Installers of office cabling need an empty patch panel for 19-inch racks. They fill it with shielded keystone jacks of their own choice and want every jack's shell earthed without a lead to each. Jacks are swapped singly, from behind, without tools. The front is to be black, like the racks. Each cable must be held in its own place behind its jack. Whatever holds the cables must come off with a screwdriver, since some racks have their own cable management.

The panel fits EIA-310 posts: 482.6 mm wide, screws up to M6 at 465.1 × 31.75 mm, 1U pitch of 44.45 mm, and under 450 mm wide behind the ears.

Jacks are up to 17 mm wide and latch in a 14.7 × 19.4 mm opening in 1.5 mm metal. The nose, 14.5 × 16 mm, has its underside level with the opening's lower edge and its front 8 to 10 mm ahead of the metal's back. It rises by up to 1.1 mm as the jack is swung in.

The maker is a sheet-metal press shop with no welding. One worker does the final assembly at a bench press. The panel is used in dry rooms.

| Target | Value |
|---|---|
| Yearly volume | 30,000 |
| Factory cost | €6 at most |
| Ports | 24 in 1U, readable in sixes |
| Depth behind the front | 160 mm at most |
| Free length behind the front, for jacks and cable bends | 90 mm at least |
| Mass without jacks | 0.8 kg at most |
| Push on any port | 50 N, no lasting bend |
| Load spread over all cables, down or sideways | 30 N, no lasting bend; sag 3 mm at most |
| Jack seats and metal parts to the rack's earth bolt | 0.1 Ω at most |
| Reach of the earth connection | 300 mm at least |

---

**What the loads and the rack leave me**

Heights are from the middle of the panel, depths from its front.

- A plug pushes at the middle of the nose. The jack's catch edges lie at −8 and +11.4 mm, so the lower one takes 50 × 11.4/19.4 = 29 N and the upper one 21 N.
- The cables load their support with 30 N, 15 N at each end.
- A panel 43.65 mm high leaves (44.45 − 43.65)/2 = 0.4 mm to each neighbour. No raised screw head fits outside it.

**Design decisions**

1. **Two sheets: one black, one bare.** With a single sheet, the jacks would latch in the face itself and their noses would stand about 7.5 mm proud. All 24 openings would also need masking from the paint. Plastic jack holders would need 24 earth springs. I use a painted face and, behind it, a nickel-plated jack frame whose window edges touch the jack shells. The frame's back lies 9 mm deep, the middle of the jacks' 8 to 10 mm range. The 6 mm between the sheets hides the latches.

2. **One row of ports.** Two rows of openings take 2 × 19.4 = 38.8 mm of the 40.65 mm inside the face, which leaves 1.85 mm for three strips of metal. One row at 17.3 mm pitch passes 17 mm jacks. Groups of six stand 108 mm apart, which adds 4.2 mm between groups so that they read as sixes.

3. **Face windows that let a jack swing.** They are 15 × 17.6 mm, centred 0.6 mm above the middle. With 0.08 mm of powder on each edge, the top lies at 9.32 mm, and the rising nose reaches 9.1 mm. Below, the nose has 0.12 mm, but the frame can sit 0.17 mm low in its gap, so the windows must reach lower. The price is a gap of 1.3 mm over a seated jack.

4. **Steel, with a die for each sheet piece.** The cost aim rules out stainless, which would save the plating but costs several times as much per kilogram. Every sheet piece is cold-rolled DC01. A turret punch would cut the windows hit by hit. At 30,000 a year a progressive die pays, and it pierces all the frame's windows from one datum.

5. **Holding the frame inside a painted channel.** The face is a channel with flanges 11.5 mm deep. Truss head screws through the flanges need 1.9 mm where there is 0.4 mm, countersunk M3 heads are deeper than the 1.5 mm sheet, and welding is neither available nor kind to paint. So the metal itself does the holding:
   - Seven tabs on the frame's upper edge stand in slots in the flange, flush with its outside. Each is punched down 0.75 mm over 3.5 mm of its width, so it spreads into a notch and against the slot's rear wall.
   - Six pegs, half-sheared from the lower flange, stop the frame's front.
   - Eight stakes, 4 mm wide and 1 mm high, are ploughed up behind the frame: six below and one over each arm.
   - Two end legs stand on the back of the face and keep the sheets apart.

   The frame has 0.25 mm to each flange for powder and bend scatter. The joint is permanent; a damaged frame means a new panel.

6. **Frame strength.** The jacks fix the thickness at 1.5 mm. The strip under the windows is 12.1 mm high and spans 86.9 mm between stakes. Taken as free at its ends, it sees 29 × 86.9/4 ÷ (12.1 × 1.5²/6) = about 140 MPa. The steel typically yields at about 200 MPa, but EN 10130 lets designers assume only 140, so a higher minimum must be agreed with the mill. The strip is continuous in fact, so its bending should be milder. The 2.6 mm webs between the windows, which stop it tipping, have still to be worked out.

7. **A narrow tray on two arms.** Carrying a 1.2 mm shelf forward to the frame would add 433 × 101 × 1.2 mm of steel, or 0.41 kg, and bring the panel to 1.0 kg. I place a tray only 33.5 mm wide from 110 to 143.5 mm deep. That leaves the jacks their free length and stays inside the depth limit.

8. **Arms riveted through the frame.** Arms bent out of the frame's own sheet would need a blank about 700 mm long, against about 455 mm. Separate arms with feet screwed on beside the end windows don't fit either: between the end window and the arm there is 3.9 mm, and an M3 head needs 6.9 mm. Each arm therefore has two tenons, 7 × 1.5 mm, riveted on the frame's front. The arm bears on its lower corner, 19.25 mm under the middle of the upper tenon, so that tenon pulls with 15 × 116/19.25 = 90 N, or 9 MPa. A ledge 2.6 mm wide along the arm's lower edge makes it about five times as stiff sideways at the tray. It clears a tilted 17 mm end jack by 0.15 mm. The jack's side play takes 0.1 mm of that and the arm's scatter may take the rest, so the ledge must become narrower.

9. **A tray that keeps each cable in place.** A 6 mm rod would be stiff enough, but ties slide along it. The tray has 24 T-shaped tabs; a tie goes round the cable and the neck, and the head keeps it on. A rear lip 10.8 mm high carries the load. Taken alone (I = 126 mm⁴) it sags 1.2 mm under 30 N. Twisting of the shelf adds to that, so the total is to be tested. Four M3 screws let the tray come off.

10. **One earth path.** The current runs from jack shell to frame, toothed washer, lug, lead and rack. The lead is 1.5 mm² copper, about 0.4 m between lug holes: 0.4 × 0.0175/1.5 = 5 mΩ, which leaves most of the limit to the joints. The arms are bonded by their rivets and the tray by its screws. The face is bonded by the two end stakes of its lower flange, which lie on lands masked from the powder.

**Making**

- Face panel: progressive die, powder coat with two lands masked, stakes raised at assembly.
- Jack frame: progressive die, collar drawn and tapped, nickel after cutting so that the window edges conduct.
- Arms: blanked, ledge formed in a press tool, holes pierced afterwards so that they stay true; nickel. Left and right need separate tools.
- Tray: progressive die, edges polished, nickel. The burr is on the underside, away from the cables.
- Bought: four M3×4 and one M3×5 truss head screws, a toothed washer, M3 and M6 crimp lugs, and the wire for the lead, which is cut and crimped on a machine.

**Assembly**

1. Put the frame on the arms' tenons and rivet them. This comes first, because the face will cover the rivet heads.
2. Hang the face on the frame's tabs, tilted 7°, and swing it shut.
3. Raise the stakes from behind, then punch the tabs from above.
4. Screw on the washer and the lead's small lug.
5. Lower the tray between the arms and fit its four screws.

**Check against the brief**

| Target | Verdict |
|---|---|
| 30,000 a year | Not shown: every sheet piece has press tools, but the one worker's time per panel at the bench press must be worked out |
| €6 | Not costed, which must be done before the dies are ordered. Plain steel, dies, staked and riveted joints and paint on one piece only serve it |
| 24 ports in 1U, in sixes | Met: four groups of six, 43.65 mm high |
| Rack fit | Met: slots at 465.1 × 31.75 mm; 444.5 mm wide behind the ears |
| Black front; jacks swapped from behind without tools | Black: met. Swapping: open until the face windows reach lower and the arms' ledges are narrower |
| Cable support comes off | Met: four screws, driven from the sides before the panel is in the rack; the arms stay |
| Depth 160 mm | Met: 143.5 mm |
| Free length 90 mm | Met: 110 mm |
| 0.8 kg | Met: about 0.6 kg |
| 50 N on a port | To be tested; about 140 MPa in the strip, webs not yet counted |
| 30 N on the cables | To be tested; sag 1.2 mm by the lip alone, before twisting, and an estimated 120 to 160 MPa at a mortise's corner; sideways movement is yet to be calculated |
| 0.1 Ω | To be tested, the face's two stakes above all |
| Reach 300 mm | Met: about 400 mm |

The weakest direction is sideways. I estimate that the arms take a set from about 40 N and fold at about 80 N. With steel that yields at 140 MPa, the set would start at 28 N, under the target, so the arms need the higher agreed minimum too. Downwards, yielding should start near 100 N. The tray is a tie bar, and nobody should rest equipment on it.

design.py (build123d, millimetres) builds the pieces and their assembly, and ends with product, the parts list, where each made piece names the folder of its shop programs. Its other words: bodies: what moves as one, the first standing still; joins: how the copies of a body hold; cables: drawn only; order: each copy with the way it comes from, and how far; stands: false if it is held, hung or bolted down; mounted: what a wall, door or bench holds; set: formed after fitting; carries: the load of its use; yearly: how many are made in a year; spec: the ratings, loads, sizes and flows of such a product; turn: leaves its place by turning; tools: tool points with their payload.

FILE: design.py
"""1U shielded blank keystone patch panel: 24 ports, rear cable manager and earth lead."""
from build123d import *

# In the pieces, y is measured from the front of the face and z from half its height.

# Face panel; ears to EIA-310, 19 inch, 1U
WIDTH, HEIGHT, FACE_T, FACE_R = 482.6, 43.65, 1.5, 1.5
EAR_R = 2.5
RACK_PITCH, RACK_SLOT = (465.1, 31.75), (10.5, 6.5)
BODY_W, FLANGE_D, FLANGE_CORNER = 444.5, 11.5, 2
RELIEF_W, RELIEF_D, RELIEF_R = 2.5, 3.8, 0.8

# Keystone ports, for a catch sheet 1.5 thick
GROUPS, PORTS, GROUP_PITCH, PORT_PITCH = 4, 6, 108, 17.3
NOSE, CATCH_WINDOW, WINDOW_R = (14.5, 16), (14.7, 19.4), 0.3
CATCH_Z = (CATCH_WINDOW[1] - NOSE[1]) / 2  # a jack that lies on the lower catch edge has its nose at half the height
NOSE_WINDOW, NOSE_Z = (15, 17.6), 0.6

# Jack frame, and its tabs in the upper flange
FRAME_T, FRAME_R, FRAME_BACK = 1.5, 1, -9
FRAME_FRONT = FRAME_BACK + FRAME_T
FRAME_GAP = 0.25  # to each flange, for the powder coat and the scatter of the bends
FRAME_H = HEIGHT - 2 * (FACE_T + FRAME_GAP)
LEG_CORNER, LEG_CUT = 2, 3  # the legs stand on the face, and are cut back to swing in over the lower flange
TABS, TAB_PITCH = 7, 66
TAB_W, TAB_X, TAB_H = 9.5, 1.2, FRAME_GAP + FACE_T
TAB_SLOT = (13, 2.1)
TAB_GAP = 0.2  # behind each tab, for the powder coat on the slot's wall and under the legs
TAB_SLOT_Y = FRAME_BACK - TAB_GAP + TAB_SLOT[1] / 2
NOTCH_W, NOTCH_D, NOTCH_R, NOTCH_X = 3.5, 1, 0.8, -1.5
TAB_DENT = 0.75  # a punch flattens each tab at the notch until it fills the notch
EARTH_X, EARTH_Z = 179.3, -14.3

# Stakes, ploughed up inside the flanges, clamp the frame; the lower end ones lie on bare lands and earth the face
STAKES, STAKE_W = 6, 4  # in the lower flange, from arm to arm; the upper has one at each arm
FURROW_L, FURROW_D, STAKE_H, STAKE_TOP, STAKE_FLASH = 1.5, 0.6, 1, 0.6, 0.5
PEG_D, PEG_H = 2.5, 0.9  # half-sheared stops in the lower flange, one before each stake

# Side arms, riveted into the frame by two tenons each
ARM_T, ARM_R = 1.5, 0.8
SPAN, ARM_END, ARM_CORNER = 433, -143, 1.5
ARM_TOP, ARM_LOW, ARM_STEP = 11.5, -11.5, -2.5
RAMP_FROM, RAMP_TO, RAMP_R = -57, -80, 8
LEDGE_W = 2.6  # clears an end jack that is as wide as the ports' pitch
MORTISE, TENON_ZS = (1.7, 7.5), (7.75, -4.75)
TENON_H, TENON_L, TENON_HEAD = 7, 3.3, (2.7, 8.3, 0.7)  # as cut, and the head as upset
SLOT_TOP = 17  # the upper mortise runs on, so that the lower alone sets the arm's height; it ends short of the flange

# Cable tray
TRAY_T, TRAY_R = 1.2, 0.8
TRAY_FRONT, TRAY_BACK, TRAY_TOP = -110, -143.5, 8.3
END_TAB_H, END_TAB_CORNER = 8.5, 1.5
CORNER_RELIEF, LIP_NOTCH = 0.6, (1.8, 1.7)
CUTOUT, CUTOUT_FRONT, CUTOUT_R = (95.5, 14), -123.3, 2
TIE_PITCH, TIE_NECK, TIE_HEAD, TIE_R = 15.8, (3.4, 4), (7.5, 4), 0.9
SPARE_D, SPARE_X, SPARE_Z = 2.5, 174, 2.6
SCREW_YS, SCREW_Z = (-116, -136), 3  # low on the arm, so that the collars clear the tray's bend

# Fasteners and earth lead
THREAD, THREAD_PITCH, CLEARANCE_D = 3, 0.5, 3.4
FRAME_COLLAR, TRAY_COLLAR = 1.3, 1.2  # as high as the metal of the hole gives
TRAY_SCREW_L, EARTH_SCREW_L = 4, 5
HEAD_D, HEAD_H = 6.9, 1.9
WASHER_D, WASHER_T, WASHER_TEETH = 6, 0.4, 6
LUG_T, LEAD_D, BARREL_D = 0.6, 2.6, 3.4
RACK_LUG = (12, 6.4, 19.5)  # ring, hole for rack screws to M6, centre to the barrel's end
FRAME_LUG = (7, 3.2, 16)
RACK_LUG_AT, RACK_LUG_TURN = (112, -62), -12
LEAD_PATH = [(142, -14, 6), (107, -12.5, 4.5), (62, -12, 4.5), (20, -12, 4), (-4, -13.5, 3), (-21, -19, 1.6), (-35, -33, 1.3),
             (-37, -50, 1.3), (-20, -66, 1.3), (4, -69, 1.3), (26, -65, 1.3), (46, -57.5, 1.3), (68, -54.5, 1.3)]


def row(count, pitch):
    return [(i - (count - 1) / 2) * pitch for i in range(count)]


GROUP_XS, TAB_XS = row(GROUPS, GROUP_PITCH), row(TABS, TAB_PITCH)
PORT_XS = [group + x for group in GROUP_XS for x in row(PORTS, PORT_PITCH)]
ARM_X, ARM_OUT = (SPAN + ARM_T) / 2, SPAN / 2 + ARM_T
STAKE_XS = row(STAKES, 2 * ARM_X / (STAKES - 1))
PEG_Y = FRAME_FRONT + PEG_D / 2
# The mortises of one arm: the height of the middle, and the length.
RUN_ON = SLOT_TOP - TENON_ZS[0] - MORTISE[1] / 2
MORTISES = [(TENON_ZS[0] + RUN_ON / 2, MORTISE[1] + RUN_ON), (TENON_ZS[1], MORTISE[1])]


def bent_section(points, thickness, radius):
    """The section of a bent sheet, from the corners of its middle line."""
    with BuildSketch() as section:
        with BuildLine():
            FilletPolyline(points, radius=radius + thickness / 2)
        trace(line_width=thickness)
    return section.sketch


def make_face_blank():
    """A channel with rack ears, as it is coated: slots in the upper flange, pegs in the lower."""
    y, z = -FACE_T / 2, (HEIGHT - FACE_T) / 2
    with BuildPart() as face:
        with BuildSketch(Plane.YZ):
            add(bent_section([(-FLANGE_D, z), (y, z), (y, -z), (-FLANGE_D, -z)], FACE_T, FACE_R))
        extrude(amount=BODY_W / 2, both=True)
        fillet(face.edges().filter_by(Axis.Z).group_by(Axis.Y)[0], FLANGE_CORNER)
        with BuildSketch(Plane.XZ):  # ears
            RectangleRounded(WIDTH, HEIGHT, EAR_R)
            with GridLocations(0, HEIGHT, 1, 2):
                Rectangle(BODY_W + RELIEF_W, 2 * (FACE_T + FACE_R), mode=Mode.SUBTRACT)
            with GridLocations(BODY_W + RELIEF_W, HEIGHT, 2, 2):
                RectangleRounded(RELIEF_W, 2 * RELIEF_D, RELIEF_R, mode=Mode.SUBTRACT)
            with GridLocations(*RACK_PITCH, 2, 2):
                SlotOverall(*RACK_SLOT, mode=Mode.SUBTRACT)
        extrude(amount=FACE_T)
        with BuildSketch(Plane.XZ):  # windows
            with Locations([(x, NOSE_Z) for x in PORT_XS]):
                RectangleRounded(*NOSE_WINDOW, WINDOW_R)
        extrude(amount=FACE_T, mode=Mode.SUBTRACT)
        with BuildSketch(Plane.XY.offset(HEIGHT / 2)):  # slots
            with Locations([(x, TAB_SLOT_Y) for x in TAB_XS]):
                RectangleRounded(*TAB_SLOT, WINDOW_R)
                with Locations((NOTCH_X, TAB_SLOT[1] / 2)):
                    RectangleRounded(NOTCH_W, 2 * NOTCH_D, NOTCH_R)
        extrude(amount=-FACE_T, mode=Mode.SUBTRACT)
        for level, mode in ((FACE_T, Mode.ADD), (0, Mode.SUBTRACT)):  # pegs, and their pits
            with BuildSketch(Plane.XY.offset(level - HEIGHT / 2)):
                with Locations([(x, PEG_Y) for x in STAKE_XS]):
                    Circle(PEG_D / 2)
            extrude(amount=PEG_H, mode=mode)
    return face.part


def make_face_panel():
    """The face, staked against the frame's back."""
    z, toe = HEIGHT / 2 - FACE_T, FURROW_L - FLANGE_D
    furrow = [(-FLANGE_D, z), (toe, z), (toe, z + FURROW_D), (-FLANGE_D, z + FURROW_D)]
    stake = [(toe, z), (FRAME_BACK - STAKE_TOP, z - STAKE_H), (FRAME_BACK, z - STAKE_H), (FRAME_BACK, z - FRAME_GAP),
             (FRAME_BACK + STAKE_FLASH, z - FRAME_GAP), (FRAME_BACK + STAKE_FLASH, z)]
    upper = [Plane.YZ.offset(x) for x in (-ARM_X, ARM_X)]
    lower = [Plane((x, 0, 0), x_dir=(0, 1, 0), z_dir=(-1, 0, 0)) for x in STAKE_XS]
    with BuildPart() as face:
        add(make_face_blank())
        for section, mode in ((furrow, Mode.SUBTRACT), (stake, Mode.ADD)):
            with BuildSketch(*upper, *lower):
                Polygon(section, align=None)
            extrude(amount=STAKE_W / 2, both=True, mode=mode)
    return face.part


def make_jack_frame(staked=True):
    """The plate that the jacks latch into; two legs stiffen its ends and stand on the face."""
    x, y = (BODY_W - FRAME_T) / 2, FRAME_BACK + FRAME_T / 2
    front = Plane.XZ.offset(-FRAME_FRONT)
    with BuildPart() as frame:
        with BuildSketch():
            add(bent_section([(-x, -FACE_T), (-x, y), (x, y), (x, -FACE_T)], FRAME_T, FRAME_R))
        extrude(amount=FRAME_H / 2, both=True)
        with BuildSketch(Plane.XZ):  # lower corners
            with Locations([(side * BODY_W / 2, -FRAME_H / 2) for side in (1, -1)]):
                Rectangle(2 * (FRAME_T + FRAME_R), 2 * LEG_CUT)
        extrude(amount=-FRAME_BACK, mode=Mode.SUBTRACT)
        fillet(frame.edges().filter_by(Axis.X).group_by(Axis.Y)[-1], LEG_CORNER)
        with BuildSketch(front):  # tabs
            with Locations([(at + TAB_X, FRAME_H / 2) for at in TAB_XS]):
                RectangleRounded(TAB_W, 2 * TAB_H, WINDOW_R)
        extrude(amount=FRAME_T)
        if staked:  # each tab spreads into its notch and against the rear wall, and wedges itself in the slot
            for depth, mode in ((FACE_T, Mode.ADD), (TAB_DENT, Mode.SUBTRACT)):
                with BuildSketch(Plane.XY.offset(HEIGHT / 2)):
                    with Locations([(at + NOTCH_X, TAB_SLOT_Y + TAB_SLOT[1] / 2) for at in TAB_XS]):
                        RectangleRounded(NOTCH_W, 2 * NOTCH_D, NOTCH_R)
                        Rectangle(NOTCH_W, TAB_SLOT[1], align=(Align.CENTER, Align.MAX))
                extrude(amount=-depth, mode=mode)
        with BuildSketch(front):  # catch windows and mortises
            with Locations([(x, CATCH_Z) for x in PORT_XS]):
                RectangleRounded(*CATCH_WINDOW, WINDOW_R)
            for z, length in MORTISES:
                with Locations((ARM_X, z), (-ARM_X, z)):
                    RectangleRounded(MORTISE[0], length, WINDOW_R)
        extrude(amount=FRAME_T, mode=Mode.SUBTRACT)
        with BuildSketch(front):  # tapped collar for the earth screw
            with Locations((EARTH_X, EARTH_Z)):
                Circle((THREAD + FRAME_T) / 2)
        extrude(amount=-FRAME_COLLAR)
        with Locations(front * Pos(EARTH_X, EARTH_Z)):
            Hole(THREAD / 2)
    return frame.part


def arm_form(inset, depth=LEDGE_W, margin=10):
    """What the right arm's outer face encloses (inset 0), or its inner face (inset ARM_T)."""
    with BuildPart() as form:
        with BuildSketch(Plane.YZ.offset(ARM_T - inset)) as side:
            top, back = ARM_TOP + margin, ARM_END - margin
            Polygon((margin, top), (back, top), (back, ARM_STEP), (RAMP_TO, ARM_STEP),
                    (RAMP_FROM, ARM_LOW), (margin, ARM_LOW), align=None)
            fillet(side.vertices().filter_by_position(Axis.X, RAMP_TO, RAMP_FROM), RAMP_R)
            if inset:
                offset(amount=-inset, kind=Kind.INTERSECTION)
        extrude(amount=inset - ARM_T - depth)
        web = form.faces().sort_by(Axis.X)[-1]
        fillet([e for e in web.edges() if e.bounding_box().max.Z < 0], ARM_R + ARM_T - inset)
    return form.part


def make_right_arm(riveted=True):
    """A web with a stepped ledge and two tenons; x = 0 is its inner face."""
    head_w, head_l, head_h = TENON_HEAD
    upset = [(FRAME_BACK, MORTISE, FRAME_T), (FRAME_FRONT, (head_w, head_l), head_h)]
    with BuildPart() as arm:
        add(arm_form(0))
        add(arm_form(ARM_T), mode=Mode.SUBTRACT)
        with BuildSketch(Plane.YZ) as outline:
            Polygon((FRAME_BACK, ARM_TOP), (ARM_END, ARM_TOP), (ARM_END, ARM_LOW), (FRAME_BACK, ARM_LOW), align=None)
            fillet(outline.vertices().group_by(Axis.X)[0].sort_by(Axis.Y)[-1], ARM_CORNER)
            if not riveted:
                with Locations([(FRAME_BACK, z) for z in TENON_ZS]):
                    RectangleRounded(2 * TENON_L, TENON_H, ARM_T / 2)
            with Locations([(y, SCREW_Z) for y in SCREW_YS]):
                Circle(CLEARANCE_D / 2, mode=Mode.SUBTRACT)
        extrude(amount=2 * LEDGE_W, both=True, mode=Mode.INTERSECT)
        if riveted:  # the tenons fill their mortises and spread over the frame's front
            for y, size, length in upset:
                with BuildSketch(Plane.XZ.offset(-y)):
                    with Locations([(ARM_T / 2, z) for z in TENON_ZS]):
                        RectangleRounded(*size, WINDOW_R)
                extrude(amount=-length)
    return arm.part


def make_left_arm(riveted=True):
    return mirror(make_right_arm(riveted), Plane.YZ)


def tie_cutout():
    """The corners of one cut-out with their radii, about the middle of its front edge."""
    (w, d), (neck_w, neck_l), (head_w, head_l) = CUTOUT, TIE_NECK, TIE_HEAD
    half = [(neck_w / 2, 0), (neck_w / 2, -neck_l), (head_w / 2, -neck_l), (head_w / 2, -neck_l - head_l)]
    tab = half + [(-x, y) for x, y in reversed(half)]
    ties = [(at + x, y, TIE_R) for at in reversed(row(PORTS, TIE_PITCH)) for x, y in tab]
    return [(x, y, CUTOUT_R) for x, y in ((-w / 2, 0), (-w / 2, -d), (w / 2, -d), (w / 2, 0))] + ties


def make_cable_tray():
    """A shelf with 24 tie tabs, a rear lip, and end tabs that the arms are screwed to."""
    x, y, z = (SPAN - TRAY_T) / 2, TRAY_BACK + TRAY_T / 2, TRAY_TOP - TRAY_T / 2
    corner = TRAY_T + TRAY_R + CORNER_RELIEF
    foot = TRAY_TOP - END_TAB_H
    with BuildSketch() as cutout:
        Polygon([point[:2] for point in tie_cutout()], align=None)
        fillet([v for v in cutout.vertices() if abs(v.X) < CUTOUT[0] / 2 - 1], TIE_R)
        fillet([v for v in cutout.vertices() if abs(v.X) > CUTOUT[0] / 2 - 1], CUTOUT_R)
    with BuildPart() as tray:
        with BuildSketch(Plane.XZ.offset(-TRAY_FRONT)):  # shelf and end tabs
            add(bent_section([(-x, foot), (-x, z), (x, z), (x, foot)], TRAY_T, TRAY_R))
        extrude(amount=TRAY_FRONT - TRAY_BACK - corner)
        fillet(tray.edges().filter_by(Axis.X).group_by(Axis.Z)[0], END_TAB_CORNER)
        with BuildSketch(Plane.YZ):  # rear lip
            add(bent_section([(TRAY_FRONT, z), (y, z), (y, ARM_STEP)], TRAY_T, TRAY_R))
        extrude(amount=SPAN / 2 - corner, both=True)
        with BuildSketch(Plane.XZ.offset(-TRAY_BACK)):  # notches for the ledges, spare hole
            with Locations([(side * (SPAN / 2 - corner), ARM_STEP) for side in (1, -1)]):
                Rectangle(2 * LIP_NOTCH[0], 2 * LIP_NOTCH[1])
            with Locations((SPARE_X, SPARE_Z)):
                Circle(SPARE_D / 2)
        extrude(amount=-TRAY_T, mode=Mode.SUBTRACT)
        with BuildSketch(Plane.XY.offset(TRAY_TOP)):
            with Locations([(at, CUTOUT_FRONT) for at in GROUP_XS]):
                add(cutout.sketch)
        extrude(amount=-TRAY_T, mode=Mode.SUBTRACT)
        for side in (1, -1):  # tapped collars
            with Locations([Plane.YZ * Pos(at, SCREW_Z, side * (x - TRAY_COLLAR / 2)) for at in SCREW_YS]):
                Cylinder((THREAD + TRAY_T) / 2, TRAY_T + TRAY_COLLAR)
                Cylinder(THREAD / 2, TRAY_T + TRAY_COLLAR, mode=Mode.SUBTRACT)
    return tray.part


def make_screw(length):
    """Truss head screw M3 with a cross recess, JIS B 1111."""
    with BuildPart() as screw:
        with BuildSketch(Plane.XZ):
            with BuildLine():
                Polyline((0, HEAD_H), (0, -length), (THREAD / 2, -length), (THREAD / 2, 0), (HEAD_D / 2, 0), (HEAD_D / 2, 0.4))
                TangentArc((0, HEAD_H), (HEAD_D / 2, 0.4), tangent=(1, 0))
            make_face()
        revolve()
        for turn in (Plane.XZ, Plane.YZ):
            with BuildSketch(turn):
                Polygon((-1.6, HEAD_H), (-0.5, 0.3), (0.5, 0.3), (1.6, HEAD_H), align=None)
            extrude(amount=0.35, both=True, mode=Mode.SUBTRACT)
    return screw.part


def make_toothed_washer():
    """DIN 6797 A 3.2; its twisted teeth are drawn flat"""
    with BuildPart() as washer:
        with BuildSketch():
            Circle(WASHER_D / 2)
            Circle(FRAME_LUG[1] / 2, mode=Mode.SUBTRACT)
            with PolarLocations(WASHER_D / 2, WASHER_TEETH):
                Rectangle(1.4, 1.2, mode=Mode.SUBTRACT)
        extrude(amount=WASHER_T)
    return washer.part


def make_lug(ring, hole, length):
    """A ring lug with two crimped bands, for the insulation and for the strands; the lead leaves toward -x.

    The bands are drawn solid, with the lead's end in them
    """
    with BuildPart() as lug:
        with BuildSketch() as tongue:
            Circle(ring / 2)
            Rectangle(length, LEAD_D, align=(Align.MAX, Align.CENTER))
            fillet([v for v in tongue.vertices() if -length < v.X < 0], ring / 3)
            Circle(hole / 2, mode=Mode.SUBTRACT)
        extrude(amount=LUG_T)
        for start, band, height in ((0, 2.5, BARREL_D), (3.5, 3.5, LEAD_D)):
            with BuildSketch(Plane.YZ.offset(start - length)):
                RectangleRounded(BARREL_D, height, 1.2, align=(Align.CENTER, Align.MIN))
            extrude(amount=band)
    return lug.part


MID = Pos(Z=HEIGHT / 2)
EARTH = MID * Pos(EARTH_X, FRAME_BACK, EARTH_Z) * Rot(X=90)
ON_FRAME = EARTH * Pos(Z=WASHER_T)
ON_FLOOR = Pos(*RACK_LUG_AT) * Rot(Z=RACK_LUG_TURN)

if __name__ == "__main__":
    screw = make_screw(TRAY_SCREW_L)
    tray_screws = [MID * Pos(side * ARM_OUT, y, SCREW_Z) * Rot(Y=side * 90) for side in (-1, 1) for y in SCREW_YS]
    assembly = Compound(children=[
        MID * make_face_panel(),  # Face panel-1
        MID * make_jack_frame(),  # Jack frame-1
        MID * Pos(X=-SPAN / 2) * make_left_arm(),  # Left arm-1
        MID * Pos(X=SPAN / 2) * make_right_arm(),  # Right arm-1
        MID * make_cable_tray(),  # Cable tray-1
        *[place * screw for place in tray_screws],  # Tray screw
        EARTH * make_toothed_washer(),  # Toothed washer-1
        ON_FRAME * make_lug(*FRAME_LUG),  # Frame lug-1
        ON_FRAME * Pos(Z=LUG_T) * make_screw(EARTH_SCREW_L),  # Earth screw-1
        ON_FLOOR * make_lug(*RACK_LUG),  # Rack lug-1
    ])


def barrel(place, lug, way):
    """Where the lead meets a lug, and its direction there."""
    mouth = (place * Pos(-lug[2], 0, BARREL_D / 2)).position
    return ["panel", list(mouth), list(Plane(place).x_dir * way)]


def bought_screw(length):
    return {"bought": f"truss head screw M3x{length}, cross recess", "material": "cold-heading steel C10C", "finish": "nickel steel", "grams": 0.6,
            "threads": [{"male": True, "d": THREAD, "pitch": THREAD_PITCH, "from": [0, 0, 0], "to": [0, 0, -length]}]}


PLATED = {"material": "steel DC01", "finish": "nickel"}
LUG = {"material": "brass C260", "finish": "tin"}

product = {
    "name": "1U shielded blank keystone patch panel, 24 ports",
    "yearly": 30000,
    "pieces": {
        "Face panel": {"folder": "face_panel", "material": "steel DC01", "finish": "black paint", "set": True},  # powder coat
        "Jack frame": {"folder": "jack_frame", **PLATED, "set": True},
        "Left arm": {"folder": "left_arm", **PLATED, "set": True},
        "Right arm": {"folder": "right_arm", **PLATED, "set": True},
        "Cable tray": {"folder": "cable_tray", **PLATED},
        "Tray screw": bought_screw(TRAY_SCREW_L),
        "Earth screw": bought_screw(EARTH_SCREW_L),
        "Toothed washer": {"bought": "toothed lock washer DIN 6797 A 3.2", "material": "spring steel", "finish": "zinc steel", "grams": 0.05},
        "Frame lug": {"bought": "crimp ring terminal M3, 1.5 mm2", "grams": 0.6, **LUG},
        "Rack lug": {"bought": "crimp ring terminal M6, 1.5 mm2", "grams": 1, **LUG},
    },
    "bodies": {"panel": ["Face panel-1"]},
    "joins": [
        ["Face panel-1", "Jack frame-1", "stake"],
        ["Left arm-1", "Jack frame-1", "stake"],
        ["Right arm-1", "Jack frame-1", "stake"],
    ],
    "cables": [{"d": LEAD_D, "finish": "#6db33a plastic",  # 1.5 mm2, green and yellow, crimped into both lugs
                "through": [barrel(ON_FRAME, FRAME_LUG, -1), *[["panel", list(p)] for p in LEAD_PATH], barrel(ON_FLOOR, RACK_LUG, 1)]}],
    "order": [
        {"put": ["Jack frame-1"]},
        {"put": ["Left arm-1", "Right arm-1"], "from": [0, -1, 0], "travel": 10},
        {"put": ["Face panel-1"], "path": [[0, 0, 2], [0, 20, 0]],  # hung on the tabs by its slots, and swung shut
         "turn": {"at": [0, FRAME_BACK, HEIGHT - FACE_T], "axis": [1, 0, 0], "angle": 7}},
        {"put": ["Toothed washer-1"], "from": [0, -1, 0], "travel": 10},
        {"put": ["Frame lug-1"], "from": [0, -1, 0], "travel": 10},
        {"put": ["Earth screw-1"], "from": [0, -1, 0], "travel": 15},
        {"put": ["Rack lug-1"], "from": [0, 0, 1], "travel": 50},  # it comes on the lead, with the frame lug
        {"put": ["Cable tray-1"], "from": [0, 0, 1], "travel": 20},
        {"put": ["Tray screw-1", "Tray screw-2"], "from": [-1, 0, 0], "travel": 15},
        {"put": ["Tray screw-3", "Tray screw-4"], "from": [1, 0, 0], "travel": 15},
    ],
    "carries": [{"on": ["Cable tray-1"], "newtons": 30}],
    "stands": False,
    "mounted": ["Face panel-1"],
    "spec": {
        "size": [WIDTH, -TRAY_BACK, HEIGHT],
        "grams": 600,
        "mates": [["Face panel-1", "rack 19 1U"], ["Face panel-1", "keystone hole"], ["Jack frame-1", "keystone hole"]],
        "swap": {"pull": [0, 1, 0], "grip": "Face panel-1", "tools": True},  # the four rack screws are the installer's
        "loads": [{"on": "Jack frame-1", "newtons": 50, "way": [0, -1, 0],  # a plug pushed home; both catch edges share it
                   "at": [PORT_XS[14], FRAME_FRONT, HEIGHT / 2 + CATCH_Z + CATCH_WINDOW[1] / 2]}],
    },
}
